**Kick-off: machine-tending arm for the rental fleet**

A rental firm wants a six-axis vertical articulated arm, with gripper and tilted stand, that loads and unloads machine tools. Units move from customer to customer, are driven into their end stops and are repaired on site by people who don't know them. We plan 1,500 a year. It is a middle-priced product: cost matters, but so does downtime.

**Work**
- Payload 7 kg at the flange, gripper included. Reach 931 mm from shoulder axis to wrist centre.
- Wrist load moments: 16.2 N m on forearm twist and wrist pitch, 6.86 N m on flange roll.
- Speeds of at least 250 °/s for waist, shoulder and elbow, 300 for twist, 400 for pitch, 600 for roll.
- Bare travel: waist ±150°, shoulder ±95°, elbow from straight to 145°, twist ±180°, pitch ±100°, roll ±300°. With gripper and its lines: pitch ±70°, roll ±160°.
- Repeatability 0.03 mm.
- The gripper is pneumatic, with two jaws that open 15 mm. It holds blanks of 3.5 kg dry, or 1.5 kg oily at full speed. An air jet clears chips.

**Fit**
- Tool face to ISO 9409-1-31.5-4-M5.
- The base leans 30° from upright. The cell deck is level, with four holes for M8 screws on 190 × 294 mm.
- Base and stand, plugs included, stay within 450 × 500 mm in plan. The stand also takes the fleet's other arms, to the firm's hole drawing.
- The arm without its stand weighs at most 50 kg, for two people to lift.
- The firm's separate controller feeds it through one 18 mm cable and a 15-pin tool connector. Air comes at 5.4 bar in two 6 mm hoses. Keep a 3 mm bore to the valves and 1.5 mm through the jet.

**Conditions**
- Two shifts a day among chips, oil mist and coolant splash.
- The arm holds its pose without power, and each joint can be released alone.
- A slow overrun into any end stop does no damage.
- After a drive is changed, the joint's zero is found again on site.

# The design

## What the joints must hold

The wrist moments fix the worst load. 7 kg weighs 68.7 N, so 16.2 N m puts its centre 16.2 / 68.7 = 0.236 m beyond the pitch axis.

With the arm stretched level, and link masses estimated at 11, 8, 3.5 and 1.5 kg from upper arm to wrist, the shoulder holds 80 + 16 + 38 + 26 + 14 = about 174 N m. The elbow holds about 70 N m. The lean loads the waist too: sin 30° × 174 = 87 N m, so it needs a brake like the others.

Available torque is motor torque × ratio × 0.7 for losses. The reducer's own limit caps the peak at all axes but J4, and at J6 the rated torque too.

| Axis | Motor, ratio | Needed, N m | Rated / peak, N m | Speed, °/s |
|---|---|---|---|---|
| J1 waist | 750 W, 100 | 87 | 168 / 433 | 288 |
| J2 shoulder | 750 W, 120 | 174 | 201 / 459 | 321 |
| J3 elbow | 400 W, 100 | 70 | 91 / 204 | 360 |
| J4 twist | 100 W, 100 with belt | 16.2 | 22 / 78 | 337 |
| J5 pitch | 100 W, 80 | 16.2 | 17.9 / 29 | 450 |
| J6 roll | 100 W, 50 | 6.86 | 6.9 / 18 | 720 |

At 100 to 1, J2 would give 2.4 × 100 × 0.7 = 168 N m, which is less than the 174 needed; hence 120. Its reducer input then turns at 321 / 6 × 120 = 6,420 rpm. Grease allows 4,800 there, and 5,600 in J3's smaller unit, which turns at 6,000. Both therefore run in oil.

At J6 a 50 W motor would give 0.16 × 50 × 0.7 = 5.6 N m, less than the 6.86 needed. J5's 100 W motor gives 0.32 × 50 × 0.7 = 11.2, so the reducer's limit of 6.9 for average torque counts. This motor is 6 mm longer, and the wrist cover stands higher over its encoder.

## Gears without backlash

At the flange, about 1,016 mm from the shoulder, 0.03 mm is 30 microradians. A planetary gear with one arc minute of play would give 0.3 mm. All six axes therefore use strain wave units with crossed roller output bearings.

## Where the motors sit

| Choice | Taken | Rejected, and why |
|---|---|---|
| J1 | Motor beside the axis, belt to a hollow reducer | A motor on the axis blocks the harness. Wrapped round the barrel at its 95 mm radius, the lines must pay out 564 mm over 340° |
| J3 | Motor on the joint axis | In the upper arm, the 60 mm motor needs more than the 55 mm between the walls at the waist. Moved back 300 mm, it would save only 1.6 × 9.81 × 0.3 = 4.7 N m at J2, and add a belt |
| J2 support | Output bolted to one cheek | A second bearing must surround both motor and harness. One side stays free as a cable way |
| J5 support | Reducer in one fork cheek, hollow trunnion with ball bearing in the other | A single cheek leaves no protected way for the J6 leads |

Link lengths are 450 mm, then 470 mm with a 100 mm offset at the elbow. Reach is 450 + √(470² + 100²) = 930.5 mm, with J3 at 12°.

## Joints and stops under peak torque

At J1 and J2, twelve M5 class 12.9 screws on a 72 mm circle hold by friction: 12 × 9.5 kN × 0.15 × 0.036 m = 615 N m, against a peak of 459. J3 holds 300 against 204. A steel ring under the heads protects the cast aluminium, and two spring dowels back up each joint. What a crash puts on them isn't shown: it has to be worked out for the loaded arm at full speed.

On J2 and J3 an end bolt draws the hub onto the motor shaft's shoulder. Friction carries the torque, and the key is a safeguard.

J1, J2, J3 and J5 stop on urethane. J4 and J6 have no hard stop, only the controller's limits. At J5 a hardened 8 mm pin runs in a track 29 mm from the axis. Peak torque plus load gives 45.2 N m / 0.029 m = 1.56 kN. At a 6 mm lever that bends the pin to about 190 MPa.

The pin alone lets J5 go to 124°, but the gripper's lines allow only ±80°. So an M8 set screw stands 42° to each side of the pin, in the same track, and meets the bumpers at ±82°. Its 6.5 mm core bends to about 350 MPa. For bare travel the forearm cover comes off and both screws are backed out 9 mm.

## Materials and processes at 1,500 a year

| Pieces | Material | Process | What it asks of the shape |
|---|---|---|---|
| Base, shoulder, upper arm, elbow block, forearm, wrist | A356, ordered in T6 | Sand cast with cores, milled, painted | 1.2° draft, 2 mm on machined faces, windows for core prints |
| Shoulder, arm, elbow, forearm and wrist covers | PC-ABS | Injection moulded | 2.5 to 3 mm walls, draft, sunk bosses |
| Lids, panel, cheek, shield, brackets | S235 | Laser cut; J4 bracket also bent, cheek also milled | Stock gauges |
| Clamp rings | C45 | Laser cut, zinc plated | Flat |
| Hubs, trunnion, J5 bearing housing, tool flange | C45 | Turned, drilled; hubs also broached, trunnion also milled | Round, with pilots |
| Guide tubes | Acetal | Turned | Smooth bore |
| Adapter, jaws, J6 jig | 6061-T6 | Milled | Open pockets |
| Gaskets | Foam or NBR | Die cut | Flat |
| Stand plate, wedges | S235 | Laser cut, drilled or tapped | 19 mm stock |

Milled from solid, the base alone starts as a block of about 34 kg. Die casting would need large, costly dies for only 1,500 a year, and a steel core can't leave the hollow links. Sand cores can.

## Getting fourteen lines into the arm

The harness runs inside, where chips and rough handling don't reach it. It rises through J1 in a 29 mm bore, loops round the J2 and J3 motors, and passes J4 in a 17.5 mm bore.

J4 is the tight place. Its seven lines fill 95 of 240 mm², or 40 %, because the wrist leads are only 3.5 mm thick and the spare air line is 4 mm tube. The working air line stays 6 × 4 mm.

Clamps leave some 500 mm of line to twist at J1 and 600 mm at J4, at most 360° a metre. Every motor lead ends in its own latching plug. Each brake has its own line and fuse, so the controller can release one joint alone.

Outside, a sleeve carries the gripper's lines from a valve block on the forearm. These lines limit pitch to ±80° and roll to ±180°.

## Keeping coolant out

Axial lip seals close the gaps at J1 to J4; J5 relies on its sealed ball bearings and on a seal at its reducer's output, which the order names, since a flat unit without it would be open to coolant there. Moulded covers and the rear panel lie on 1.5 or 1.6 mm foam, squeezed to 1 mm by a steel ring at each screw. The other steel lids lie on NBR.

## The leaning stand

Two 19 mm steel wedges carry a 380 mm square plate of the same gauge, which has room for the other arms' hole patterns. Four M8 screws on a 160 mm square hold the foot, with four M6 at its heel. J2's peak torque alone pulls 459 / 0.16 / 2 = 1.4 kN on each of two M8.

## Bought parts

Motors with brake and absolute encoder, reducers, belts, pulleys, bearings, seals, gripper cylinder, valves, air lance, plugs and screws are bought.

## Build and repair order

1. Put the J1 drive in the base, then add the shoulder. Feed the harness in through the shoulder and tie it in the base.
2. Add the upper arm with its J2 drive, then the elbow block with J3 and J4.
3. Add forearm, wrist, J5 and J6 drives, and flange.
4. Fasten the harness from J2 outward, then plug up the rear panel, which comes 150 mm off with its plugs in.
5. Close the covers, bolt the arm to its stand, and fit valves and gripper.

For the zero position, a 5 mm pin fits holes or notches in both links at J1 to J5. The notches, at J2 to J4, are closed at their ends and take a pin of 14 mm. At J6 the flange ends 16 mm short of the wrist's hole, so a pin 50 mm long passes a jig. This takes the gripper's place on the flange, and its screws. Between uses it is screwed to the stand plate.

## Check against the brief

| Target | Verdict |
|---|---|
| 7 kg payload | Met on rated torque at J1 to J6 |
| 931 mm reach | Met: 930.5, rounded |
| 16.2 N m, twist and pitch | Met: 22 and 17.9 rated |
| 6.86 N m, roll | Met, with little to spare: 6.9 rated |
| Speeds | Met on motor and reducer speed; to be tested under load |
| Bare travel | Met: ±170, ±110, 0 to 165, ±200, ±120, ±360°, with J5's two set screws backed out |
| Travel with gripper | Limits set to ±80 and ±180°; slack of the outside lines to be tested |
| 0.03 mm repeatability | To be tested |
| Jaw opening | Met: 18 mm |
| Blanks | Dry: 7 − 2.7 = 4.3 kg by payload. At a friction of 0.15, 500 N × 0.15 / 3.5 kg allows 21 m/s²: enough against gravity, but not at full stretch with J2 at full speed, so such moves must be slowed. Grip to be tested. Oily: missed at full stretch. 500 N × 0.1 / 1.5 kg allows 33 m/s², but J2 at full speed makes 5.6² × 1.1 m = 34 before gravity, so such moves must be slowed until both jaws have lips that hold the blank by its shape and leave free the end that enters the machine. These have to be worked out, and tested at full speed |
| Tool face, deck holes, 30° lean | Met: four M5 on a 31.5 mm circle, M8 threads on 190 × 294 mm, plate at 30° |
| Other arms | Patterns provided; to be checked against the firm's drawing |
| 450 × 500 mm | Met: about 364 × 418 |
| 50 kg | 41 kg estimated; to be weighed |
| Cable, tool connector and hoses | Met: gland for 18 mm cable, 15-pin socket, two 6 mm couplings |
| Air bores | Met on the working line: 4 and 2 mm, against 3 and 1.5. Whether the jet clears the chips is to be tested |
| Splash, two-shift life | To be tested, the PC-ABS covers also for stress cracks from oil and coolant. Reducer life has to be worked out from the work cycle |
| Hold without power, single release | Brake and separate line on every axis; to be tested |
| Slow overrun | To be tested at J1, J2, J3 and J5, there both bare and with the gripper's stops at ±82°; missed at J4 and J6, which have no stop to protect their lines. Each needs a trailing stop on urethane, since it turns a full circle or more; the room for both has to be checked. With the gripper on, J6 needs its stops just past ±180°, and these must come off for bare travel |
| Zero found on site | Met: by a pin at J1 to J5, by pin and jig at J6 |
| Repair on site, downtime | Every motor unplugs; the time for each change is to be tested with people new to the arm |
| Cost | Not costed |

Open points and trade-offs:
- The stops are meant only for a slow overrun. From full speed, only the controller stops the arm. At J1 to J3 the buffers and what carries them must be sized to catch the loaded arm at that speed, even if they are then replaced; this may take up spare travel, and as J3 has none at its straight end, room must be found there.
- J1's reducer input runs at its 4,800 rpm limit.
- J1's motor is fitted from below, so the arm must come off its stand before that motor is changed.
- The spare air line passes much less than the working one: its bore is 2.5 mm, under the 3 mm asked for to the valves. The firm must say whether it will feed any; if so, it needs wider tube from base to forearm, and the room for this in J4 has to be checked.
- The shoulder and elbow side covers have two screws each and rely on hooks, so their seals need a splash test.

Still missing from the model below, and all needed before its release:
- For safety: full-speed stops and gripping lips.
- For the brief: end stops at twist and roll.

design.py (build123d, millimetres) builds the pieces and their assembly, and ends with product, the parts list, where each made piece names the folder of its shop programs. Its other words: bodies: what moves as one, the first standing still; joins: how the copies of a body hold; joints: a tree, each at 0 in the pose drawn; couples: gears, screws, belts and cables; cables: drawn only; order: each copy with the way it comes from, and how far; show: about six seconds of the product at work; stands: false if it is held, hung or bolted down; mounted: what a wall, door or bench holds; carries: the load of its use; yearly: how many are made in a year; spec: the ratings, loads, sizes and flows of such a product; drives: what moves each axis; tools: tool points with their payload. Part 1 of 5:

FILE: design.py
import math
from collections import defaultdict, namedtuple
from functools import cache

from build123d import *


# ---------------------------------------------------------------- axes and pose
SHOULDER_Z, ARM, ELBOW_OFFSET, FOREARM, HAND = 390, 450, 100, 470, 85
POSE = {"J1": -104, "J2": -12.5, "J3": 141, "J4": -11, "J5": 78, "J6": -20}
LIMITS = {"J1": (-170, 170), "J2": (-110, 110), "J3": (0, 165), "J4": (-200, 200), "J5": (-80, 80), "J6": (-360, 360)}  # J5 with its near stops screwed in for the gripper; +-120 without
SPEEDS = {"J1": 288, "J2": 321, "J3": 360, "J4": 337, "J5": 450, "J6": 720}

# ---------------------------------------------------------------- shop sizes
# The castings are ordered from the foundry in temper T6. The pattern maker's R3 in their inside corners is left out
STOCK = 2  # left on cast faces that are machined
DRAFT = math.tan(math.radians(1.2))
PRINT = 25  # length of a core print
COVER_WALL, COVER_SEAT = 2.5, 3  # moulded wall, and the floor under a screw head
THIN, SHEET, STOUT, THICK, SLAB = 1.52, 3.04, 4.76, 6.35, 19.05  # stock gauges
GASKET, SHIM, SHIM_D = 1.5, 1, 8  # the foam is squeezed by a third, down to a steel ring at each screw
RIM_GASKET = 1.6  # soft foam of 50 kPa; it stays squeezed by over a quarter where a cover bows between its screws and hooks
GASKET_BAND, GASKET_EAR = 4.5, 6  # under a cover's rim, and round its screws
LID_GASKET, LID_GAP = 1, 0.8  # the rubber under a steel lid, free and squeezed
DOWEL_D, DOWEL_LONG = 5, 18
# Each axis is at its origin when a pin of the dowels' diameter lies in a hole or notch of both its links; at J6 it passes a jig on the flange
NOTCH_LONG = 7
LEAD = 0.5  # lead-in chamfer of seats and spigots
PLAY = 0.03  # taken off a spigot
PITCH = {3: 0.5, 4: 0.7, 5: 0.8, 6: 1, 8: 1.25, 10: 1.5}
CLEAR = {3: 3.4, 4: 4.5, 5: 5.5, 6: 6.6, 8: 9}
LOCK_NUT = (7, 3.2, 5)  # ISO 10511 M4: flats, hexagon, height
CAP_HEAD = {3: (5.5, 3, 2.5), 4: (7, 4, 3), 5: (8.5, 5, 4), 6: (10, 6, 5), 8: (13, 8, 6)}  # ISO 4762: across, high, key
BUTTON_HEAD = {3: (5.7, 1.65, 2), 4: (7.6, 2.2, 2.5)}  # ISO 7380


def ring(pcd, count, start=0, at=(0, 0)):
    turns = [math.radians(start + 360 * k / count) for k in range(count)]
    return [(at[0] + pcd / 2 * math.cos(t), at[1] + pcd / 2 * math.sin(t)) for t in turns]


def grid(us, vs):
    return [(u, v) for u in us for v in vs]


def both(value):
    return -value, value


# ---------------------------------------------------------------- drives
# A strain wave unit: its flange lies on z = 0, the output looks up and the input down.
Reducer = namedtuple("Reducer", "size ratio od flange pcd bolts bolt body depth top face out out_pcd out_bolts out_bolt bore shaft end in_d in_pcd in_bolt grams")
R32 = Reducer(32, 100, 147, 11, 132, 12, 5, 115, 32.5, 22, 25, 97, 72, 12, 5, 36, 44, 39.5, 54, 45, 4, 4100)  # J1, and J2 at 120 to 1
R25 = Reducer(25, 100, 115, 9, 102, 12, 4, 90, 27.5, 18, 21, 76, 57, 12, 4, 29, 35, 33.5, 42, 35.5, 3, 2050)  # J3
R20 = Reducer(20, 80, 95, 8, 84, 12, 3, 74, 25.5, 16, 19, 62, 46, 8, 4, 21, 26, 31.5, 34, 27.5, 3, 1350)  # J4
R17 = Reducer(17, 80, 72, 4, 65, 8, 3, 56, 0, 11, 15, 46, 27, 6, 4, 0, 8, 14.5, 0, 0, 0, 260)  # J5, flat, sealed at the output and open at the back; its input shaft has a pilot bearing in the output
R14 = Reducer(14, 50, 64, 6, 56, 8, 3, 48, 30, 6, 7, 42, 32, 8, 3, 0, 16, 30, 0, 0, 0, 450)  # J6, with a full-length cup, bored for the motor shaft
# J1 to J3: the output screws bear on a steel ring and hold 615, 615 and 300 N m by friction; two spring dowels clock the link and take a crash.
OUTPUT_PLATES = {32: 10, 25: 7.5}  # of the casting under that ring, by the unit's size
CLAMP_RINGS = {32: (56, 81.5), 25: (46, 68)}
DOWEL_TURN = 75
SPRING_DOWELS = {3: (0.6, 0.4), 5: (1, 0.6)}  # ISO 8752: wall, and slot as fitted. The slot lies along the load; across it the dowel gives, so that the pilot alone centres the link
SPIGOTS = {17: (16, 3.5), 14: (20, 2)}  # on the outputs of J5 and J6; they centre the wrist and the flange
# J2 and J3: plugged ports between the output screws, under the joint cap. Their angles hold with the upper arm level, when 90 degrees points down.
OIL_PORTS, OIL_PLUG = {"fill and vent": 255, "level": 135, "drain": 105}, (5, 6)
# A plug: across its contacts, how deep it enters, and how far it stands out. Power and signals have a socket each on the motor's side.
Plug = namedtuple("Plug", "wide high nose grip")
POWER_PLUG = Plug(13, 13, 10, 12)  # 2 x 2 contacts at 5.7 mm
SMALL_PLUG = Plug(9.6, 9.6, 9, 11)  # 2 x 2 at 4.2 mm
SIGNAL_PLUG = Plug(10, 5, 6, 11)  # 2 x 4 at 2 mm
LATCH, BARB = (4, 1, 0.8), 0.4  # wide, thick, and the gap under it
SOCKET_WALL, SOCKET_LONG, SOCKET_GAP = 1, 20, 3
# A servo motor: its flange face lies on z = 0 and the shaft looks up. Stator, brake and encoder follow each other downward.
Motor = namedtuple("Motor", "watts frame flange pilot pcd bolts bolt shaft reach stator brake encoder socket plug grams")
M750 = Motor(750, 80, 8, 70, 90, 4, 6, 19, 35, 74, 34, 20, 70, POWER_PLUG, 2900)
M400 = Motor(400, 60, 7, 50, 70, 4, 5, 14, 30, 64, 28, 16, 32, POWER_PLUG, 1600)
M100 = Motor(100, 40, 5, 30, 46, 2, 4, 8, 25, 52, 21, 13, 48, SMALL_PLUG, 600)

AXES = {"J1": (R32, M750), "J2": (R32._replace(ratio=120), M750), "J3": (R25, M400), "J4": (R20, M100), "J5": (R17, M100), "J6": (R14, M100)}
PILOT_HIGH = 2.5
SHAFT_STEP, SHAFT_SHOULDER = 5, 3.5  # how much thicker the shaft is behind its shoulder, and how far this stands above the flange
SHAFT_ENDS = {14: (5, 10), 19: (6, 12)}  # thread in the shaft's end, and its depth
KEYS = {8: (3, 1.2), 14: (5, 2), 19: (6, 2.5)}  # JIS B 1301, as on servo shafts: width, and height above the shaft
Belt = namedtuple("Belt", "pitch width teeth driven driver")
J1_BELT, J4_BELT, J5_BELT = Belt(5, 15, 90, 44, 44), Belt(3, 9, 70, 45, 36), Belt(3, 9, 140, 36, 36)
TOOTH = {5: (0.57, 1.17, 2.1, 1.55), 3: (0.38, 0.85, 1.2, 0.9)}  # HTD: land inside the pitch line, back outside it, groove depth and radius
PULLEY_RIM, PULLEY_SIDE = 1, 1.25  # flange thickness, and how far a pulley's face lies beyond the belt
PULLEY_SCREWS = {8: (3, 10), 19: (5, 20)}  # set screws by shaft; they end below the roots of the teeth
# J2 and J3: the motor's bearings alone carry the wave generator. The end bolt draws the hub onto the shaft's shoulder, where friction
# holds 22 and 11 N m against peaks of 8.4 and 4.5; the key is only a safeguard. A pin spanner holds the hub while the bolt is tightened.
HUB_FLANGE, HUB_NOSE, HUB_PINS = 4, 22, (3, 4)
END_WASHERS = {14: (CLEAR[5], 20, 4), 19: (CLEAR[6], 25, 5)}
TUBE_FLANGE = 3
J1_TUBE, J4_TUBE = (33, 29, 95, 54), (20, 17.5, 84, 36)  # guide tubes: outside, bore, length, flange
J5_TUBE, J5_TUBE_FLANGE = (25, 19, 22, 42), 2
J1_TUBE_SCREWS, J4_TUBE_SCREWS, J5_TUBE_SCREWS = ring(44, 2), ring(28.5, 2), ring(35, 2, 90)
TUBE_MOUTHS = {"J1 guide tube": 1.2, "J5 guide tube": 2.2}  # radius where the leads bend out of the bore
SEAL_GROOVE = (25.4 / 8, 3)
SEALS = {"J1": (89, 1.5), "J2": (78, 2), "J2 cover": (81, 1.5), "J3": (63, 1.2), "J4": (52.7, 1)}  # radius, and the gap that the lip closes
SEAL_SQUEEZE = 0.6
# The lines of the harness: place in its section, and diameter. The first seven pass J4.
# A power lead has four cores; a screened signal lead has seven, for brake and encoder. All are torsion grade, and lie loose in grease.
# To leave room to twist in the J4 tube, the J5 and J6 leads have thin-walled ETFE cores, and the spare air line is 4 x 2.5 tube
WRIST_LEAD, WRIST_LANE = 3.5, 1.9  # those leads' diameter, and how far the two of J6 lie to each side
LINES = {"supply": (-4, 0, 6), "spare": (5, 0, 4), "tool": (2, 4.2, 4.5), "J5 power": (-2.3, 4.7, WRIST_LEAD), "J5 signal": (1, 0, WRIST_LEAD),
         "J6 power": (-WRIST_LANE, -4.5, WRIST_LEAD), "J6 signal": (WRIST_LANE, -4.5, WRIST_LEAD),
         "J4 power": (-8.4, 3.4, 4.5), "J4 signal": (-8, -3.3, 4), "J3 power": (8.6, 3.6, 5.5), "J3 signal": (8, -3.3, 4), "J2 power": (-2.5, 9.8, 6), "J2 signal": (3.2, 8.8, 4), "earth": (0, -7.6, 3)}
J1_LINES = {"J1 power": (-6.5, -8.5, 6), "J1 signal": (5.5, -9, 4)}  # beside it, in the base only
# The lines that a tie lies on, anticlockwise, by the joint that the bundle has come through or runs to
OUTER_LINES = {"J1": ("J3 signal", "J3 power", "J2 signal", "J2 power", "J4 power", "J4 signal"), "J3": ("J3 signal", "J3 power", "tool", "J5 power", "J4 power", "J4 signal"),
               "J4": ("spare", "tool", "J5 power", "supply")}
BUNDLE_LIFT = {"J1": 9.1, "J3": 6.3, "J4": 6.3}  # of its middle above the tongue
# Between their clamps the lines twist over some 500 mm at J1 and 600 mm at J4: at most 360 degrees a metre.
BUSH_D, BUSH_LIP = 32, (38, 2)  # a split bush holds the harness in the shoulder
TIE_NECK, TIE_EARS, TIE_NOTCH = 7, 11, 3  # half widths of a tie's tongue, and of its notch
TIE_STRAP, TIE_HEAD = (4.8, 1.3), (8, 7, 5)
SADDLE_BOW = (-13, 13, -20, 16.3, 11)  # lies on the harness along the upper arm
ANCHOR_SCREWS = grid((14, 28), [23])  # of the plate that carries such a tongue, in the base and in the elbow


def pitch_radius(belt, teeth):
    return teeth * belt.pitch / (2 * math.pi)


def centres(belt):
    free = (belt.teeth - (belt.driven + belt.driver) / 2) * belt.pitch
    return (free + math.sqrt(free**2 - 8 * pitch_radius(belt, belt.driven - belt.driver) ** 2)) / 4


# ---------------------------------------------------------------- stand
TILT, STAND_Z = 30, 130
PLATE, PLATE_CORNER = 380, 30
WEDGE_AT, WEDGE_HALF = 147, 172
PLATE_BOLTS = grid(both(WEDGE_AT), both(WEDGE_AT))
PLATE_WIDE = grid(both(49), both(WEDGE_AT)) + grid(both(WEDGE_AT), both(49))
PLATE_LARGE = grid(both(120), both(120)) + grid([0], both(168))
PLATE_SMALL, PLATE_ROW = grid(both(98), both(98)), grid([0], both(139) + both(109))
JIG_AT = [(135, 0)]  # the J6 origin jig is kept here, in front of the foot

# ---------------------------------------------------------------- base: x forward, z along J1
BASE_R, BASE_TOP, BASE_WALL = 95, 216, 6
FOOT_HALF, FOOT_REAR, FOOT_TOP = 96, -198, 16
FOOT_BOLTS = grid(both(80), both(80))
HEEL_BOLTS = grid((-122, -172), both(89))
BOX_HALF, BOX_TOP, BOX_REAR = 70, 196, -181
BOX_RIBS = [(0, -110), *grid(both(60.5), [-88])]  # across, and the front end
PANEL_HALF, PANEL_Z = 77, (17, 205)
PANEL_SCREWS = grid(both(70), (28, 112, 197)) + [(0, 197)]
PANEL_OUTLINE, PANEL_WINDOW = (*both(PANEL_HALF), *PANEL_Z, 4), (-61, 61, 23, 186, 10)
GLAND_AT, DSUB_AT, EARTH_AT = (0, 100), (44, 146), (49, 52)
AIR_INLETS = grid(both(48), [32])
BOARD_AT, BOARD_SIZE, BOARD_THICK = (-14, 156), (84, 52), 1.6
BOARD_HOLES = grid(both(37), both(21))
BOARD_PLUGS = {f"J{k + 1}": (30 - 12 * k, -11) for k in range(6)}  # one socket for each axis
BOARD_SUPPLY, BOARD_DATA, BOARD_BATTERY = (-25, 12), (10, 16), (34, 6)
BATTERY_AT, POWER_AT = (43, 95), (-35, 85)
BATTERY = (26, 44, 15)
LUG_HOLES = grid([0], both(29))  # of the battery holder and the power block
POWER_SOCKETS = {"J1": (-16, -33), "J3": (-16, -18), "J2": (-16, -3), "J6": (-16, 10.5), "J5": (-16, 22.5), "J4": (-16, 34.5)}
POWER_BODY, POWER_TOP = (-24, -5, -41.5, 41.5, 1), 4
POWER_INLET, POWER_EARTH = (5, 12, 7), (5, -18, 5)  # where the machine cable's cores enter, and the terminal of its earth bar
DSUB_NOSE, DSUB_REAR, DSUB_CUTOUT = (8, 24.6), (10.7, 27.5), (11.4, 28.8)  # IEC 60807-3, shell size A
STANDOFF = 8
FLOOR_RECESS, FLOOR_WINDOW = 5, (-166, 54, -63, 63, 18)
FLOOR_PLATE = (-175, 66, -74, 74, 24)
FLOOR_SCREWS = grid((-145, -52, 40), both(68.5))
FRONT_MOUNTS = grid(both(25), (45, 165))  # plugged threads for the transport bracket; the fixture holds the casting by them
STOP_AT, STOP_D, STOP_HIGH, STOP_SEAT = (-106, 0), 18, 11, 3
LEDGE_R = 117
LEDGE_THREADS, LEDGE_SLOT = grid([-90], both(55)), (-122, -89, -37, -31, 2.9)  # for the stops that narrow the range of J1; the mark of its origin
J1_SEAT, J1_DECK = 206, 12
J1_BELT_Z, J1_PADS_Z = 160, 143
J1_MOTOR_X = -centres(J1_BELT)
J1_PLATE_SCREWS = grid(both(22), both(46))
BASE_TIE, BASE_TIE_Z = (-18, 31), 24  # the harness is held on the casting, far below the J1 tube
FOOT_PADS, FOOT_PAD_OUT = ((-68, -42), (15, 43)), 3  # on the foot's sides, to set it against a straight edge

# ---------------------------------------------------------------- shoulder: origin on J2, the far cheek at +y
TABLE_Z = (BASE_TOP + 1.5 - SHOULDER_Z, -154)
J1_FACE = J1_SEAT + R32.face - SHOULDER_Z
OUTPUT_PLATE = OUTPUT_PLATES[R32.size]
HUMP_TOP = -103
CHEEK_Y, DOME_R, DOME_HIGH, DOME_INSET = 80, 86, 57, 36
DOME_TIP = (-94, 58)  # centre and radius of the lower end
DOME_SLANT = (-48, 10)  # where the slanted facet begins, and its angle
DOME_SCREWS = grid(both(30), [-54])
DOME_FLAT = -150.4  # takes the mould's gate, under the cover's lower end
LUG_REACH, LUG_HALF = 118, 8
TABLE_RECESS, TABLE_PLUG, RIM_PLUG = (65, 81, -22, 22, 5), (71, 0), (53, -68)  # blanked threads for the transport bracket
ORIGIN_PINS = ring(164, 4, 53)[:2]  # with its stopper out, a pin through either sets the origin of J1
TUNNEL_Z, TUNNEL_D = -128, 32
CHEEK_SCREWS, CHEEK_EARTH = grid(both(25), (-131, -114)), (42, -84)
CHEEK_EYE, CHEEK_THROAT = 75, 55
# Hooks hold the edge of a cover that has no screws: where they stand, then back, throat and tip across that edge, and the depth and thickness of the toe
Hooks = namedtuple("Hooks", "at back throat tip ledge toe")
DOME_HOOKS = Hooks((-9, 0, 9), 72, 76.6, 79.5, 2.4, 2.6)
HOOK_THICK = 1.6
CAP_D, CAP_WELL = 96, 82
CAP_SCREWS = ring(89, 4, 45)
# The arm's flanks meet them. The front one leans with its flank, so that it is met flat: 1.7 MPa under the resting arm, 6.5 with J2's peak torque behind it
Buffer = namedtuple("Buffer", "at seat d high stud lean")
J2_BUFFERS = {"Front": Buffer((80, 39), -107.5, 40, 25, 8, 12), "Rear": Buffer((-76, 8), -98.5, 30, 30, 8, 0)}
HUMP_RELIEF = (28, 72, -72, 60, 10)  # lets the arm sink 6 mm into the front buffer
BUFFER_DISC, BUFFER_STUD = 2, 10

# ---------------------------------------------------------------- upper arm: x from J2 to J3, z to its back
ARM_OUTLINE = [(0, 0, 84), (343, -60, -40), (ARM, 0, 73), (441, 17, 57), (163, 153, -138)]  # centres and radii; hollow curves are negative
ARM_HALF, ARM_WALL, ARM_INSET = 55, 5, 25
ARM_CROWN = ((250, 22), (400, 47))  # height of each side above the middle part, at the waist and at the elbow
BARREL_HALF = 78
ARM_END, FORK_HALF = 374, 47
ARM_SCREWS = [(135, -49), (136, 5), (289, -18), (287, 27), (364, -4), (390, 52)]
RING_SCREWS = grid([-67], both(13))  # under the dome
ARM_COVER_HOLE = 5.2  # round these screws, with room for the long moulding's shrinkage
SHIELD_REAR, SHIELD_EYE, SHIELD_SCREWS = 344, 60, [(351, -8), (351, 40), (366, 43)]
FORK_RIB = (ARM_END - 20, ARM_END, 0, 20, 4)  # inside the fork's wall; it feeds the shield's pad while the casting freezes
ARM_WINDOWS = [[(165, -20, 15), (215, -12, 15)], [(304, 6, 14), (322, 10, 15)]]
ARM_CLIPS = [(108, -22), (258, -3), (378, 26)]  # the last stands on the fork shield
ARM_MOUNTS = [(168, -20), (212, -12), (316, 9)]  # plugged threads for a user's cable clips; the fixture holds the casting by them
WEB_MOUNTS = ring(R32.pcd, 4, 45)  # and by four of the J2 reducer's threads, through these holes in the motor's web
J2_MOTOR_Y, MOTOR_WEB = 25, 8
J2_TIE_Y, J2_LEADS = -77, {"J2 signal": -6, "J2 power": 7}  # where the leads are tied to the motor, and where they lie across it
J2_FACE = BARREL_HALF + R32.face
J2_NOTCH, J3_NOTCH = 81.2, 66  # radius of the origin notches' floors

# ---------------------------------------------------------------- elbow block: origin on J3, x along the forearm
ELBOW_HALF, ELBOW_R, ELBOW_TOP, ELBOW_REAR, ELBOW_FRONT = 45, 70, 157, -45, 154
ELBOW_SILL, COLLAR_X = 68, 131
BULGE = [(-47, 70, 27), (-24, 74, 27), (0, 76, 27), (26, 73, 27), (54, 69, 27), (80, 69, 27), (97, 70, 26), (111, 72, 24), (122, 77, 21), (132, 86, 17)]  # x, lower edge, height
BULGE_FRONT, BULGE_SCREWS = COLLAR_X - 0.5, grid((-20, 81), [148])
BULGE_HOOKS, KEYSEAT = Hooks((-15, 25, 65, 103), 85.5, 80, 76, 3, 3.5), (25, 6)  # the toes lie in keyseats behind the window's sill
ELBOW_WINDOW = (-30, 118, 79, 140, 10)
ELBOW_PLATE, ELBOW_HATCH = (-32, 116, -30, 30, 8), (-18, 100, -19, 19, 10)
ELBOW_PLATE_SCREWS = grid((-26, 42, 108), both(24.5))
REAR_CAP, REAR_CAP_HIGH, REAR_CAP_INSET = (-71, 71, 69, 151, 36), 31, 22
REAR_CAP_BAND = 8  # the straight band at its rim
REAR_CAP_SPAN = both(34)
REAR_CAP_SCREWS = grid(REAR_CAP_SPAN, (84, 136))
REAR_CAP_RIB = (1.2, 1.8)  # edge and root. The cap is wider than its seat: a rib through each pair of bosses closes the seal round the hatch
REAR_HATCH = (-26, 26, 82, 138, 10)
ELBOW_LUG, J3_STOP = (64, 79, 8, 21, 2.5), 168
STOP_PAD = (72.5, 6.5, 60, 3)  # on a ledge in the arm's fork, square to the lug's way: inner radius, wide, long, thick
REAR_PAD = (54, 16, 44, 3)  # on the fork's wall, where the elbow's back meets it past the straight pose: upper edge, wide, long, thick
ELBOW_MOUTH = ARM_HALF - STOUT - SEALS["J3"][1]  # the boss that carries the J3 seal
ELBOW_BEVEL = (-35, 24)  # where the top falls away to the rear, and at what angle
ELBOW_PAD = (135, 146, ELBOW_TOP - 6, ELBOW_TOP + 2, 2.5)  # takes the mark of the J4 origin
ELBOW_MOUNTS = grid(both(29), [50])  # blanked threads for a user's cable clips
J3_SEAT, J3_MOTOR_Y, J3_PLATE = 64, 19, OUTPUT_PLATES[R25.size]
J3_FACE = J3_SEAT + R25.face
J4_SEAT, J4_WALL, J4_BELT_X = 140, 12, 104.5
J4_MOTOR_X, J4_MOTOR_TURN, SHELF_Z = 86, 13, 80
J4_MOTOR_AT = ring(2 * centres(J4_BELT), 1, J4_MOTOR_TURN, (0, ELBOW_OFFSET))[0]
SHELF_SCREWS = grid((50, 72), [-10])
ELBOW_TIE, ELBOW_TIE_Z = (0, -12), 55.3  # holds all lines where their loop over J3 ends
J4_NOTCH = 57

# ---------------------------------------------------------------- forearm: origin on J5, x along J4
FORE_REAR, FORE_COLLAR = ELBOW_FRONT + 1 - FOREARM, -303
FORE_OUTLINE = [(-345, 0, 56), (0, 0, 50)]
FORE_HALF, FORE_COVER_HIGH, FORE_COVER_INSET = 45, 16, 27
COLLAR_HALF = FORE_HALF + SHIM + FORE_COVER_HIGH
FORE_SCREWS = [(x, side * z) for x, z in ((-294, 37), (-210, 45), (-127, 43), (-44, 41)) for side in (-1, 1)] + [(42, 0)]
FORE_LABEL, LABEL_DEEP = (-200, -10, -15, 15, 1), 0.3  # recess for the name strip
GAP_REAR, GAP_HALF = -84, 34  # the wrist's nose swings between the cheeks with 2 to spare
FORE_WINDOW = (-289, -100, -35.5, 35.5, 10)
DRIVER_WINDOW, FORK_WALL = 54, 5  # a straight driver reaches the J4 screws through the fork's rear wall
ORIGIN_MARK = (-312, -306, -13, 13, 2.8)  # recess in the collar
FORE_TOP = 56.5
FORE_LID = FORE_TOP + LID_GAP
FORE_PLATE, FORE_HATCH = (-298, -148, -31, 31, 6), (-287, -190, -18, 18, 10)
FORE_PLATE_SCREWS = grid((-291, -156), both(26))
J4_FACE, J4_PLATE = J4_SEAT + R20.face - FOREARM, 20
J5_SEAT, J5_MOTOR_Y, J5_BELT_Y = 40, 33, 52.5
J5_MOTOR_X = -centres(J5_BELT)
J5_PLATE_SCREWS, FORE_TIE = grid(both(14), both(29)), (-226, 16)
J5_FACE = J5_SEAT + R17.flange - R17.face
BEARING, FLOAT = (30, 42, 7), 0.5  # 6806; its outer ring floats in an H7 seat, since the reducer locates the wrist
TRUNNION_PILOT, TRUNNION_FLANGE = 44, (60, 2.5)
TRUNNION_SCREWS = grid(both(24.3), both(9.3))  # between the stop pin and the near stops
BEARING_Y = 1 - GAP_HALF
# The J5 stop: a hardened pin in the cheek runs in a track of the wrist, onto a urethane bumper at each end. Peak torque and load together bend it to 200 MPa
J5_PIN, J5_PIN_TIGHT, J5_PIN_AT, J5_STOP = (8, 20), 0.03, 29, 124
J5_TRACK, J5_TRACK_FLOOR, J5_BUMPER = 25.4 * 3 / 8, J5_PIN[1] + 0.5 - FORE_HALF, (9.5, 6.5)
J5_SWING = J5_STOP + 2 * math.degrees(math.asin((J5_PIN[0] + J5_BUMPER[0]) / 4 / J5_PIN_AT))
J5_NEAR = [ring(2 * J5_PIN_AT, 1, turn)[0] for turn in both(42)]  # M8 set screws that meet the bumpers at 82 degrees, for the gripper's lines; backed out by 9 they clear the track
J5_ORIGIN = [(36, -17)]
INPUT_BEARING, INPUT_RIM = (8, 19, 6), (22, 1.5)  # F698 with its flange; it takes the pull of the J5 belt
INPUT_COVER, INPUT_PILOT = (71, 2), (46, 2.5)
INPUT_KEY = (-13.5, -3.5)

# ---------------------------------------------------------------- wrist: origin on J5, x along J6
WRIST_HALF, WRIST_DEEP, WRIST_EDGE = 31, 42, 12
WRIST_REAR, WRIST_FRONT, WRIST_COVER_HIGH = -30, 57, 44
WRIST_SCREWS = [(21.5, -32.5), (21.5, 32.5), (-21.5, 32.5)]
HOOD_SCREWS = [(-y, z) for y, z in WRIST_SCREWS]
WRIST_BOSS, WRIST_DUCT = (25.5, 1.5), (-26.5, -15, -7, 7, 3)  # round the J5 bearing; the way of the J6 leads beside the motor
WRIST_TIE, J6_ORIGIN = -51, [(0, 36)]
J6_SEAT, J6_MOTOR_X = 70, 28
NOSE_PLUG = [(61, 0)]  # blanked thread for a user's cable clip
# ISO 9409-1-31.5-4-M5
FLANGE_D, FLANGE_RECESS, FLANGE_THICK = 40, SPIGOTS[R14.size][0], HAND - J6_SEAT - R14.face
FLANGE_THREADS, FLANGE_DOWEL = ring(31.5, 4, 45), ring(31.5, 1)
# The output's spigot centres the flange by the tool's own recess, and a pin clocks it; the tool's dowel hole stays open
FLANGE_PIN, FLANGE_PIN_AT = (3, 8), ring(31.5, 1, 180)
# Eight screws stand all round, between the tool's holes. They keep the face shut to 110 N m after settling
FLANGE_SCREWS = ring(R14.out_pcd, R14.out_bolts, 180 / R14.out_bolts)

# ---------------------------------------------------------------- tool: z away from the flange, the jaws slide along x
GRIPPER, END_CAP = (108, 80, 69), (6, 72, 66)
ADAPTER_THICK, ADAPTER_FACE, ADAPTER_SEAT = 15, 5, 9.5  # the flange lies on the face, its screws on the seat
TOOL_DOWEL = 16  # the adapter's own pin, which enters the flange
JIG_THICK = 10  # of the J6 origin jig, and the length of its dowel
GRIPPER_SCREWS, GRIPPER_SEAT = grid(both(48), (-30, 19)), 66.5  # they pass the gripper from the jaws' side, and stand out of the adapter
GRIPPER_PORTS = [(-16, 53), (0, 42)]  # on the near end: across, down
SLIDE, SLIDE_AT, STROKE = (34, 24, 14), 30, 9
JAW, FINGER = (48, 34, 18), (18, 42)  # the jaw's block; its finger's thickness and length
JAW_SCREWS = grid(both(8), [0])
LANCE_AT, JUNCTION_AT = (-42, 53), (-39, 32)  # the junction and its screws swing clear of the cast wrist
JUNCTION_SCREWS = grid(both(10), [0])
JAW_LUG, PUSHER_AT, PUSHER_OUT = (18, 46, 16, 22), (36, 11), 14  # on the far jaw: from, to, thick, high; its pusher screw: along, down, and how far it stands out
VALVE_SCREWS, VALVE_SEAMS = grid((-235, -180), both(26)), (-179, -113)
VALVE_PORTS = [(-232, 70.5), (-240, 82), (-226, 93.5), (-232, 105)]
FORE_AIR = grid([-275], both(9))
FORE_GROMMET = (-257, 5)

# ================================================================ shapes and features
WAYS = {"+X": (1, 0, 0), "-X": (-1, 0, 0), "+Y": (0, 1, 0), "-Y": (0, -1, 0), "+Z": (0, 0, 1), "-Z": (0, 0, -1)}
UP, DOWN = (Align.CENTER, Align.CENTER, Align.MIN), (Align.CENTER, Align.CENTER, Align.MAX)
CENTRE = [(0, 0)]
FEATURES = []  # every machined feature, in the order in which it is modelled


def site(side, level, spot=(0, 0)):
    """A place on the face that looks toward side; spot holds the two other coordinates."""
    point = list(spot)
    point.insert("XYZ".index(side[1]), level)
    return Plane(tuple(point), x_dir=(0, 1, 0) if side[1] == "X" else (1, 0, 0), z_dir=WAYS[side]).location


def sites(side, level, spots):
    return [site(side, level, spot) for spot in spots]


def shifted(spots, by):
    return [(u + by[0], v + by[1]) for u, v in spots]


def across(axis, level):
    return {"X": Plane.YZ.offset(level), "Y": Plane.XZ.offset(-level), "Z": Plane.XY.offset(level)}[axis]


def oblong(u0, u1, v0, v1, r):
    return [(u0 + r, v0 + r, r), (u1 - r, v0 + r, r), (u1 - r, v1 - r, r), (u0 + r, v1 - r, r)]


def arcs(circles, inset):
    """For a band laid anticlockwise round the circles: each arc as a function from 0 to 1, with its angle."""
    normals = [math.atan2(b[1] - a[1], b[0] - a[0]) - math.acos((a[2] - b[2]) / math.dist(a[:2], b[:2])) for a, b in zip(circles, circles[1:] + circles[:1])]
    for k, (u, v, r) in enumerate(circles):
        start, sweep = normals[k - 1], (normals[k] - normals[k - 1]) % math.copysign(2 * math.pi, r)
        yield (lambda f, u=u, v=v, r=r - inset, a=start, s=sweep: Vector(u + r * math.cos(a + f * s), v + r * math.sin(a + f * s))), sweep


def band(circles, inset=0):
    """The face inside a band of arcs and tangents."""
    if len(circles) == 1:
        return Pos(*circles[0][:2]) * Face(Wire.make_circle(circles[0][2] - inset))
    bends, edges = [arc for arc, _ in arcs(circles, inset)], []
    for arc, following in zip(bends, bends[1:] + bends[:1]):
        edges += [Edge.make_three_point_arc(arc(0), arc(0.5), arc(1)), Edge.make_line(arc(1), following(0))]
    return Face(Wire(edges))


def lofted(axis, rows, ruled=True):
    """A solid through rows of (level, circles, inset)."""
    return Solid.make_loft([across(axis, level) * band(circles, inset).outer_wire() for level, circles, inset in rows], ruled)


def drafted(axis, circles, parting, *ends, inset=0, edge=0):
    """The outline drawn from its parting to one end or two, with draft, and the ends' edges rounded."""
    solid = lofted(axis, [(level, circles, inset + DRAFT * abs(level - parting)) for level in sorted((parting, *ends))])
    return solid.fillet(edge, [e for level in ends for e in edges_at(solid, axis, level)]) if edge else solid


def edges_at(shape, axis, level):
    return [e for e in shape.edges() if all(abs(getattr(e @ f, axis) - level) < 1e-3 for f in (0, 0.4, 1))]


def prism(axis, circles, start, end, inset=0):
    return Solid.extrude(across(axis, start) * band(circles, inset), Vector(WAYS["+" + axis]) * (end - start))


def turned(profile, axis="Z", at=(0, 0)):
    """A solid of revolution from (radius, level) corners; a third number rounds its corner."""
    section = Face(Wire.make_polygon([(r, 0, level) for r, level, *_ in profile]))
    for r, level, edge in (corner for corner in profile if len(corner) == 3):
        section = section.fillet_2d(edge, [section.vertices().sort_by_distance((r, 0, level))[0]])
    return Solid.revolve(section, 360, Axis.Z).moved(site("+" + axis, 0, at))


def blend(part, shape, radius):
    """Adds the shape to the part, with a fillet where the two meet."""
    add(shape)
    fillet(part.edges(Select.NEW), radius)


def cove(r, level, radius):
    """The blend at the foot of a round wall."""
    r, level = r - 0.1, level - 0.1
    return turned([(r - 2, level - 1), (r + radius + 1, level - 1), (r + radius + 1, level), (r, level, radius), (r, level + radius + 1), (r - 2, level + radius + 1)])


def crown(plane, pull):
    """All that lies above the plane, with draft to both sides of the parting; it trims a cast face that runs along the pull."""
    fall = 300 * DRAFT
    corners = [(-300, -300, -fall), (0, -300, 0), (300, -300, -fall), (300, -300, 120), (-300, -300, 120)]
    return Plane(plane.origin, x_dir=WAYS[pull], z_dir=plane.z_dir) * Solid.extrude(Face(Wire.make_polygon(corners)), (0, 600, 0))


def roll(high, inset, wall=0, steps=range(7)):
    """(inset, height) along the elliptic shoulder of a cover, from its rim to the edge of its flat; with wall, of the inside."""
    first, last = math.radians(4), math.radians(68)
    a, b = inset / (math.cos(first) - math.cos(last)), high / (math.sin(last) - math.sin(first))
    for t in (first + (last - first) * k / 6 for k in steps):
        normal = math.atan2(a * math.sin(t), b * math.cos(t))
        yield a * (math.cos(first) - math.cos(t)) + wall * math.cos(normal), b * (math.sin(t) - math.sin(first)) - wall * math.sin(normal)


def milled(side, floor, outline, high, open_face=False):
    """A pocket or a face, cleared from its floor up."""
    FEATURES.append(dict(kind="face" if open_face else "pocket", side=side, floor=floor, outline=outline, high=high))
    add(prism(side[1], oblong(*outline), floor, floor + high * sum(WAYS[side])), mode=Mode.SUBTRACT)


def faced(side, floor, outline, high=4):
    milled(side, floor, (*outline, 1), high, open_face=True)


def bored(side, top, floor, d, spots=CENTRE, fit=False, in_line=False):
    """A flat-bottomed round recess; a fit is H7 and has a lead-in. One in line is finished from the other side, together with the seat there."""
    depth = abs(top - floor)
    FEATURES.append(dict(kind="bore", side=side, top=top, depth=depth, d=d, spots=spots, fit=fit, in_line=in_line))
    mouth = [(d / 2, -LEAD), (d / 2 + LEAD, 0)] if fit else [(d / 2, 0)]
    with Locations(*sites(side, top, spots)):
        add(turned([(0, 0), (0, -depth), (d / 2, -depth), *mouth]), mode=Mode.SUBTRACT)


def drilled(side, top, d, depth, spots, ream=False):
    """Through holes."""
    FEATURES.append(dict(kind="hole", side=side, top=top, depth=depth, d=d, spots=spots, ream=ream))
    with Locations(*sites(side, top, spots)):
        Cylinder(d / 2, depth, align=DOWN, mode=Mode.SUBTRACT)


def tapped(side, top, size, depth, spots, through=False):
    """Threads at the major diameter; a blind one is drilled three pitches deeper."""
    FEATURES.append(dict(kind="thread", side=side, top=top, depth=depth, d=size, spots=spots, through=through))
    core, deep = round(size - PITCH[size], 1) / 2, depth + 3 * PITCH[size]
    tip = [(0, -depth)] if through else [(0, -deep - 0.6 * core), (core, -deep), (core, -depth)]
    with Locations(*sites(side, top, spots)):
        add(turned([(0, 0), *tip, (size / 2, -depth), (size / 2, 0)]), mode=Mode.SUBTRACT)


def grooved(side, top, r, spot=(0, 0)):
    """The seat of a dust seal."""
    wide, depth = SEAL_GROOVE
    FEATURES.append(dict(kind="groove", side=side, top=top, depth=depth, r=r, wide=wide, spot=spot))
    with Locations(site(side, top, spot)):
        add(turned([(r - wide / 2, 0), (r - wide / 2, -depth), (r + wide / 2, -depth), (r + wide / 2, 0)]), mode=Mode.SUBTRACT)


def tracked(side, top, floor, r, wide, half):
    """An arc of half degrees to each side of +x, with round ends."""
    FEATURES.append(dict(kind="track", side=side, top=top, floor=floor, r=r, wide=wide, half=half))
    add(Solid.extrude(site(side, floor) * arc_slot(r, wide, half), Vector(WAYS[side]) * abs(top - floor)), mode=Mode.SUBTRACT)


def arc_slot(r, wide, half):
    with BuildSketch() as slot:
        SlotArc(Edge.make_circle(r, start_angle=-half, end_angle=half), wide)
    return slot.face()


def keyseats(side, floor, spots):
    """Ledges behind a wall, cut through its window by a disc cutter."""
    d, wide = KEYSEAT
    FEATURES.append(dict(kind="keyseat", side=side, floor=floor, d=d, wide=wide, spots=spots))
    with Locations(*sites(side, floor, spots)):
        Cylinder(d / 2, wide, align=UP, mode=Mode.SUBTRACT)


def notched(side, top, r, way, at=(0, 0)):
    """The bed of the origin pin in a link's rim: its floor lies r from the axis, and it opens along way."""
    (u0, u1), (v0, v1) = [sorted(centre + end for end in ((w * r, w * (r + 12)) if w else both(DOWEL_D / 2))) for centre, w in zip(at, way)]
    milled(side, top - NOTCH_LONG * sum(WAYS[side]), (u0, u1, v0, v1, DOWEL_D / 2 - 0.05), NOTCH_LONG + 1)


def flange_bolts(unit, at=(0, 0)):
    return ring(unit.pcd, unit.bolts, 180 / unit.bolts, at)


def output_bolts(unit, at=(0, 0)):
    return FLANGE_SCREWS if unit is R14 else ring(unit.out_pcd, unit.out_bolts, 0, at)


def oil_ports(unit, way=1, at=(0, 0)):
    """In the output's own plane; with way = -1, as (x, z) in the link that holds it."""
    return [ring(unit.out_pcd, 1, way * turn, at)[0] for turn in OIL_PORTS.values()]


def output_dowels(unit, at=(0, 0)):
    return [ring(unit.out_pcd, 1, turn, at)[0] for turn in both(DOWEL_TURN)]


def dowel_depth(unit):
    return DOWEL_LONG + 0.5 - OUTPUT_PLATES[unit.size]


def motor_bolts(motor, turn=45):
    return ring(motor.pcd, motor.bolts, turn)


def drive_seat(unit, motor, seat, motor_y, through):
    """The seats of a reducer and of the motor in line with it, bored from +y in one set-up."""
    web = motor_y + MOTOR_WEB
    bored("+Y", seat + 4, seat, unit.od + 30)
    bored("+Y", seat, web, unit.body, fit=True)
    bored("+Y", web, motor_y - 3, motor.pilot, fit=True)
    tapped("+Y", seat, unit.bolt, 12 if through else 9, flange_bolts(unit), through)
    tapped("+Y", web, motor.bolt, MOTOR_WEB + STOCK, motor_bolts(motor), through=True)
    bored("-Y", motor_y - 3, motor_y, motor.pcd + 20)


def hook_mouth(hooks):
    """The corners of a hook's mouth, from the ramp on its toe to the cover's rim."""
    ledge, way = -SHIM - hooks.ledge, math.copysign(1, hooks.tip - hooks.back)
    return [(hooks.tip, ledge - 0.6), (hooks.tip - way, ledge), (hooks.throat, ledge), (hooks.throat, 0)]


def hook(hooks, u, top):
    """A drafted rib from the shell down past the rim, where its toe passes behind a ledge."""
    sole, way = -SHIM - hooks.ledge - hooks.toe, math.copysign(1, hooks.tip - hooks.back)
    far = hooks.tip + 12 * way
    corners = [(hooks.back, sole), (hooks.tip, sole), *hook_mouth(hooks), (far, 0), (far, top), (hooks.back - way * DRAFT * (top - sole), top)]
    return Solid.make_loft([Wire.make_polygon([(u + side * (HOOK_THICK + DRAFT * z) / 2, v, z) for v, z in corners]) for side in (-1, 1)], True)


def moulded(outside, inside, screws, well, hooks=None, scallop=0, webs=(), hole=CLEAR[4]):
    """A cover's shell, with a sunk boss for each M4 screw; a scallop opens the wells so far toward +y."""
    ribs = [hook(hooks, u, 62) for u in hooks.at] if hooks else []
    with BuildPart() as room:
        add(inside)
        for u, v in screws:
            add(drafted("Z", [(u, v + out, well / 2 + 2 + 62 * DRAFT) for out in sorted({0, scallop})], 62, -3), mode=Mode.SUBTRACT)
        for rib in (*ribs, *webs):
            add(rib, mode=Mode.SUBTRACT)
    add(outside)
    add(room.part, mode=Mode.SUBTRACT)
    for rib in ribs:
        add(rib.split(Plane.XY, Keep.BOTTOM))
    for u, v in screws:
        add(drafted("Z", [(u, v + out, well / 2 + 60 * DRAFT) for out in sorted({0, scallop})], COVER_SEAT + 60, COVER_SEAT), mode=Mode.SUBTRACT)
        add(prism("Z", [(u, v, hole / 2)], -1, COVER_SEAT), mode=Mode.SUBTRACT)


def tie_tongue(x, root):
    """The corners of a tongue that points to -x, notched for a cable tie at x."""
    side = [(root, TIE_EARS), (x + TIE_NOTCH, TIE_EARS), (x + TIE_NOTCH, TIE_NECK), (x - TIE_NOTCH, TIE_NECK), (x - TIE_NOTCH, TIE_EARS), (x - TIE_NOTCH - 4, TIE_EARS)]
    return side + [(u, -v) for u, v in reversed(side)]


def foam_gasket(outline, window, screws):
    with BuildPart() as gasket:
        with BuildSketch():
            add(band(oblong(*outline)))
            add(band(oblong(*window)), mode=Mode.SUBTRACT)
            with Locations(*screws):
                Circle(SHIM_D / 2, mode=Mode.SUBTRACT)
        extrude(amount=GASKET)
    return gasket.part


def rim_gasket(outline, window, screws):
    """Foam under the rim of a moulded cover, with an ear that holds the shim ring of each screw."""
    with BuildPart() as gasket:
        with BuildSketch():
            add(outline)
            add(window, mode=Mode.SUBTRACT)
            for u, v in screws:
                rim = outline.outer_wire().closest_points((u, v, 0))[0]
                add(band([(u, v, GASKET_EAR), (rim.X, rim.Y, GASKET_EAR)]))
            add(outline, mode=Mode.INTERSECT)
            with Locations(*screws):
                Circle(SHIM_D / 2, mode=Mode.SUBTRACT)
        extrude(amount=RIM_GASKET)
    return gasket.part


def lid_gasket(outline, window, screws, d=4):
    with BuildPart() as gasket:
        with BuildSketch():
            add(band(outline))
            add(band(window), mode=Mode.SUBTRACT)
            with Locations(*screws):
                Circle(CLEAR[d] / 2, mode=Mode.SUBTRACT)
        extrude(amount=LID_GASKET)
    return gasket.part


def clamp_ring(unit):
    bore, outside = CLAMP_RINGS[unit.size]
    with BuildPart() as washer:
        with BuildSketch():
            Circle(outside / 2)
            Circle(bore / 2, mode=Mode.SUBTRACT)
            with Locations(*output_bolts(unit)):
                Circle(CLEAR[unit.out_bolt] / 2, mode=Mode.SUBTRACT)
            with Locations(*oil_ports(unit)):
                Circle(CLEAR[OIL_PLUG[0]] / 2, mode=Mode.SUBTRACT)
        extrude(amount=SHEET)
    return washer.part


# ================================================================ stand
def make_mounting_plate():
    with BuildPart() as plate:
        with BuildSketch():
            RectangleRounded(PLATE, PLATE, PLATE_CORNER)
            with Locations(*PLATE_WIDE):  # this and the next patterns take the cell's other arms
                Circle(8.5, mode=Mode.SUBTRACT)
        extrude(amount=SLAB)
        drilled("+Z", SLAB, CLEAR[8], SLAB, PLATE_BOLTS)
        bored("+Z", SLAB, SLAB - 9, 18, PLATE_BOLTS)
        drilled("+Z", SLAB, 12, SLAB, PLATE_LARGE)
        drilled("+Z", SLAB, 8, SLAB, PLATE_SMALL)
        drilled("+Z", SLAB, 8, SLAB, PLATE_ROW)
        tapped("+Z", SLAB, 8, SLAB, FOOT_BOLTS, through=True)
        tapped("+Z", SLAB, 6, SLAB, HEEL_BOLTS, through=True)
        tapped("+Z", SLAB, 5, 12, JIG_AT)
    return plate.part


SLOPE = Pos(0, STAND_Z) * Rot(0, 0, TILT) * Pos(0, -SLAB)  # the plate's underside, in the wedge's plane
WEDGE_THREADS = [SLOPE * site("+Y", 0, (s, SLAB / 2)) for s in both(WEDGE_AT)] + sites("-Y", 0, grid((-60, 130), [SLAB / 2]))
WEDGE_THREAD_DEPTH = 14


def make_wedge():
    low, high = [(SLOPE * Pos(s, 0)).position for s in both(WEDGE_HALF)]
    with BuildPart() as wedge:
        with BuildSketch() as side:
            Polygon((low.X, 0), (high.X, 0), (high.X, high.Y), (low.X, low.Y), align=None)
            Polygon((-60, 34), (125, 34), (125, 141), align=None, mode=Mode.SUBTRACT)  # window
            fillet(side.vertices(), 8)
        extrude(amount=SLAB)
        with Locations(*WEDGE_THREADS):
            add(turned([(0, 0), (0, -20), (3.4, -18), (3.4, -WEDGE_THREAD_DEPTH), (4, -WEDGE_THREAD_DEPTH), (4, 0)]), mode=Mode.SUBTRACT)
    return wedge.part


# ================================================================ base
J1_PADS = shifted(J1_PLATE_SCREWS, (J1_MOTOR_X, 0))
BASE_ANCHOR = [(BASE_TIE[0] - x, BASE_TIE[1] + y) for x, y in ANCHOR_SCREWS]
BASE_BARREL = [(0, 0, BASE_R - 0.5 + BASE_TOP * DRAFT)]


@cache
def base_outside():
    with BuildPart() as base:
        add(drafted("Z", BASE_BARREL, -STOCK, BASE_TOP + STOCK))
        blend(base, drafted("Z", oblong(BOX_REAR + 4, 0, -BOX_HALF, BOX_HALF, 10), -STOCK, BOX_TOP, edge=4), 5)
        add(drafted("Z", oblong(BOX_REAR - 7, BOX_REAR + 17, -PANEL_HALF - 4.5, PANEL_HALF + 4.5, 7), -STOCK, PANEL_Z[1]))  # frame of the panel
        ledge = drafted("Z", [(0, 0, LEDGE_R)], BOX_TOP - 8, BASE_TOP + STOCK - 0.5)
        add(ledge & drafted("Z", oblong(-130, -30, -65, 65, 4), BOX_TOP - 9, BASE_TOP + 5))  # carries the stop
        for y, end in BOX_RIBS:
            add(drafted("Z", oblong(BOX_REAR + 6, end, y - 4, y + 4, 3), BOX_TOP - 5, BOX_TOP + 6, edge=2))
        add(drafted("Z", oblong(FOOT_REAR, FOOT_HALF, -FOOT_HALF, FOOT_HALF, 17), -STOCK, FOOT_TOP, edge=2))
        for start, end in FOOT_PADS:
            add(drafted("Z", oblong(start, end, *both(FOOT_HALF + FOOT_PAD_OUT), 2), -STOCK, FOOT_TOP - 2.5))
        add(cove(BASE_BARREL[0][2] - 0.5, FOOT_TOP, 6) & drafted("Z", oblong(*both(FOOT_HALF), *both(FOOT_HALF), 17), 0, 2 * FOOT_TOP, inset=2.5))
        add(cove(LEDGE_R - 0.3, BOX_TOP, 6) & prism("Z", oblong(BOX_REAR, -80, *both(60), 1), BOX_TOP - 3, BASE_TOP))
    return base.part

@cache
def base_window_print():
    return drafted("Z", oblong(BOX_REAR - 32, BOX_REAR + 8, -92, 92, 6), -STOCK, PANEL_Z[1] + 8)


@cache
def base_cores():
    inside, under = BOX_HALF - BASE_WALL, J1_SEAT - J1_DECK
    with BuildPart() as core:
        add(drafted("Z", BASE_BARREL, FOOT_TOP - 2, under, inset=BASE_WALL, edge=6))
        add(drafted("Z", oblong(BOX_REAR + 6, 0, -inside - 0.5, inside + 0.5, 10), FOOT_TOP - 2, BOX_TOP - BASE_WALL, edge=4))
        fillet(edges_at(core.part, "Z", FOOT_TOP - 2), 3)
        add(drafted("Z", oblong(*FLOOR_WINDOW), -STOCK, -PRINT, FOOT_TOP))
        neck, recess = R32.body / 2 - 2.5, R32.od / 2
        add(turned([(0, under - 1), (neck, under - 1), (neck, J1_SEAT + STOCK), (recess + 1, J1_SEAT + STOCK, 3), (recess, BASE_TOP + PRINT), (0, BASE_TOP + PRINT)]))
        add(base_window_print() - base_outside())
        add(prism("X", oblong(-84, 84, FOOT_TOP, PANEL_Z[1] + 4, 1), BOX_REAR - 12, BOX_REAR - STOCK))
        add(prism("X", oblong(*PANEL_WINDOW), BOX_REAR - 12, BOX_REAR + 18))
        for x, y in J1_PADS:  # the motor plate hangs on four bosses, each tied to the wall
            add(prism("Z", [(x, y, 6.5)], J1_PADS_Z - STOCK, J1_PADS_Z + 3), mode=Mode.SUBTRACT)
            add(prism("Z", [(x, y, 7), (x, 1.6 * y, 7)], J1_PADS_Z + 2, J1_PADS_Z + 17), mode=Mode.SUBTRACT)
        (front, side), (rear, _) = BASE_ANCHOR  # and the harness anchor on two, under a ledge
        add(prism("Z", oblong(rear - 7, front + 7, side - 7, BASE_R, 6), BASE_TIE_Z + 2, BASE_TIE_Z + 9), mode=Mode.SUBTRACT)
        add([prism("Z", [(x, y, 5.5)], BASE_TIE_Z - STOCK, BASE_TIE_Z + 3) for x, y in BASE_ANCHOR], mode=Mode.SUBTRACT)
    return [core.part]


def make_base():
    with BuildPart() as base:
        add(base_outside())
        add(base_cores(), mode=Mode.SUBTRACT)
        faced("-Z", 0, (FOOT_REAR - 2, 102, -102, 102))
        u0, u1, v0, v1, r = FLOOR_PLATE
        milled("-Z", FLOOR_RECESS, (u0 - 0.5, u1 + 0.5, v0 - 0.5, v1 + 0.5, r), FLOOR_RECESS)
        tapped("-Z", FLOOR_RECESS, 4, 7, FLOOR_SCREWS)
        bored("-Z", J1_PADS_Z - 3, J1_PADS_Z, 15, J1_PADS)
        tapped("-Z", J1_PADS_Z, 5, 11, J1_PADS)
        bored("-Z", BASE_TIE_Z - 3, BASE_TIE_Z, 15, BASE_ANCHOR)
        tapped("-Z", BASE_TIE_Z, 4, 9, BASE_ANCHOR, through=True)
        faced("+Z", BASE_TOP, (-120, 98, -98, 98))
        bored("+Z", BASE_TOP, J1_SEAT, R32.od + 6)
        grooved("+Z", BASE_TOP, SEALS["J1"][0])
        bored("+Z", J1_SEAT, J1_SEAT - J1_DECK - 1, R32.body, fit=True)
        tapped("+Z", J1_SEAT, R32.bolt, J1_DECK, flange_bolts(R32), through=True)
        tapped("+Z", BASE_TOP, 8, 15, [STOP_AT])
        tapped("+Z", BASE_TOP, 6, 12, LEDGE_THREADS)
        milled("+Z", BASE_TOP - 4, LEDGE_SLOT, 4)
        bored("+Z", BASE_TOP, BASE_TOP - 8, DOWEL_D, ORIGIN_PINS)
        bored("+Z", FOOT_TOP + 4, FOOT_TOP - STOCK, 15, FOOT_BOLTS + HEEL_BOLTS)
        drilled("-Z", -STOCK, CLEAR[8], FOOT_TOP + STOCK, FOOT_BOLTS)
        drilled("-Z", -STOCK, CLEAR[6], FOOT_TOP + STOCK, HEEL_BOLTS)
        tapped("+X", BASE_R + 1, 4, 11, FRONT_MOUNTS, through=True)
        milled("-X", BOX_REAR, (-89, 89, FOOT_TOP + 0.5, 209, 10), 18)
        tapped("-X", BOX_REAR, 4, 7.5, PANEL_SCREWS)
    return base.part


def make_bottom_plate():
    with BuildPart() as plate:
        with BuildSketch():
            add(band(oblong(*FLOOR_PLATE)))
            with Locations(*FLOOR_SCREWS):
                Circle(CLEAR[4] / 2, mode=Mode.SUBTRACT)
        extrude(amount=THIN)
    return plate.part


def make_bottom_gasket():
    return lid_gasket(oblong(*FLOOR_PLATE), oblong(*FLOOR_WINDOW), FLOOR_SCREWS)


PANEL_POSTS = shifted(BOARD_HOLES, BOARD_AT) + shifted(LUG_HOLES, BATTERY_AT) + shifted(LUG_HOLES, POWER_AT)
DSUB_SCREWS = grid([0], both(16.65))  # D-sub shell size A


def make_connector_panel():
    with BuildPart() as panel:
        with BuildSketch():
            add(band(oblong(*PANEL_OUTLINE)))
            with Locations(*PANEL_SCREWS):
                Circle(CLEAR[4] / 2, mode=Mode.SUBTRACT)
            with Locations(GLAND_AT):
                Circle(20.2, mode=Mode.SUBTRACT)  # M40 gland
            with Locations(*AIR_INLETS):
                Circle(6.2, mode=Mode.SUBTRACT)  # M12 bulkhead couplings
            with Locations(DSUB_AT):
                RectangleRounded(*DSUB_CUTOUT, 2, mode=Mode.SUBTRACT)
        extrude(amount=SHEET)
        drilled("+Z", SHEET, 4.2, SHEET, PANEL_POSTS)
        tapped("+Z", SHEET, 3, SHEET, shifted(DSUB_SCREWS, DSUB_AT), through=True)
        tapped("+Z", SHEET, 4, SHEET, [EARTH_AT], through=True)
    return panel.part


def make_panel_gasket():
    return foam_gasket(PANEL_OUTLINE, PANEL_WINDOW, PANEL_SCREWS)


def make_connector_board():
    with BuildPart() as board:
        with BuildSketch():
            Rectangle(*BOARD_SIZE)
            with Locations(*BOARD_HOLES):
                Circle(1.6, mode=Mode.SUBTRACT)
        extrude(amount=BOARD_THICK)
    return board.part


def make_harness_anchor():
    (first, side), (last, _) = ANCHOR_SCREWS
    root = first - 6
    with BuildPart() as anchor:
        with BuildSketch() as outline:
            Polygon(*tie_tongue(0, root), (last + 6, side - 6), (last + 6, side + 6), (root, side + 6), align=None)
            fillet(outline.vertices(), 1)
            with Locations(*ANCHOR_SCREWS):
                Circle(CLEAR[4] / 2, mode=Mode.SUBTRACT)
        extrude(amount=SHEET)
    return anchor.part


def motor_plate(motor, size, thick, slots, screw, tongue=()):
    """The motor's pilot stands in the plate, whose slots let the belt be tightened; a tongue holds the harness."""
    with BuildPart() as plate:
        with BuildSketch():
            RectangleRounded(*size, 5)
            if tongue:
                Polygon(*tongue, align=None)
            Circle(motor.pilot / 2 + 0.15, mode=Mode.SUBTRACT)
            with Locations(*slots):
                SlotCenterToCenter(4, CLEAR[screw], mode=Mode.SUBTRACT)
        extrude(amount=thick)
        if thick >= motor.bolt:
            tapped("+Z", thick, motor.bolt, thick, motor_bolts(motor), through=True)
        else:  # too thin for a thread: the screws take nuts
            with Locations(*motor_bolts(motor)):
                Hole(CLEAR[motor.bolt] / 2)
    return plate.part


def make_j1_motor_plate():
    return motor_plate(M750, (86, 110), THICK, J1_PLATE_SCREWS, 5)


# ================================================================ shoulder
def dome(wall=0):
    """The egg-shaped dome of each cheek, standing on z = 0."""
    tip, tip_r = DOME_TIP
    rows = [(h, [(0, -0.25 * lean, DOME_R), (0, tip + 0.6 * lean, tip_r)], inset) for (inset, h), (lean, _) in zip(roll(DOME_HIGH, DOME_INSET, wall), roll(DOME_HIGH, DOME_INSET))]
    return lofted("Z", rows, ruled=False)


def dome_facet(wall=0):
    return Plane(Pos(0, DOME_SLANT[0], DOME_HIGH) * Rot(DOME_SLANT[1], 0, 0)).offset(-wall)


FAR_DOME = Plane((0, CHEEK_Y - 4, 0), x_dir=(-1, 0, 0), z_dir=(0, 1, 0)).location
FAR_CAP_Y = CHEEK_Y + DOME_HIGH - 8


@cache
def shoulder_outside():
    low, high = TABLE_Z
    with BuildPart() as cheek:
        add(FAR_DOME * dome())
        add(crown(Plane(site("-Y", CHEEK_Y - 3)), "+X"), mode=Mode.SUBTRACT)
        add(crown(Plane(site("+Y", FAR_CAP_Y + 2.5)), "+X"), mode=Mode.SUBTRACT)
        add(FAR_DOME * crown(dome_facet(1), "+X"), mode=Mode.SUBTRACT)
    with BuildPart() as hump:  # ties the cheek to the turntable and holds the harness
        add(lofted("Z", [(high - 4, [(0, -56, 36), (0, 0, 66), (0, 70, 36), (0, 0, 66)], 0), (HUMP_TOP + 4, [(0, -56, 44), (0, 0, 56), (0, 62, 48), (0, 0, 56)], 0)]))
        add(crown(Plane(site("+Z", HUMP_TOP + 3)), "+X"), mode=Mode.SUBTRACT)
        add(crown(Plane(site("-Y", -CHEEK_Y - 2.5)), "+X"), mode=Mode.SUBTRACT)
    with BuildPart() as shoulder:
        table = turned([(0, low - 5), (BASE_R, low - 5), (BASE_R, high), (0, high + 16)])
        add(table.fillet(4, edges_at(table, "Z", high)))
        add(drafted("X", oblong(-LUG_HALF, LUG_HALF, low + 0.5, high - 1, 2), BASE_R - 8, LUG_REACH, edge=1))  # meets the J1 stop
        add(crown(Plane(site("-Z", low - 3.5)), "+X"), mode=Mode.SUBTRACT)
        add(hump.part)
        front, rear = J2_BUFFERS.values()
        (x, y), r = front.at, front.d / 2
        add(Rot(0, front.lean, 0) * prism("Z", [(x, y, r), (x - 18, y, r + 1)], front.seat - 35, front.seat + STOCK))  # boss of the front buffer
        for half, foot in ((rear.d / 2 + 4, rear.seat - 11), (8, high - 4)):  # shelf of the rear one, on a rib
            add(drafted("X", oblong(rear.at[1] - half, rear.at[1] + half, foot, rear.seat + half / 5, 4), 0, rear.at[0] - half / 5 - 13))
        blend(shoulder, cheek.part, 2)
    return shoulder.part
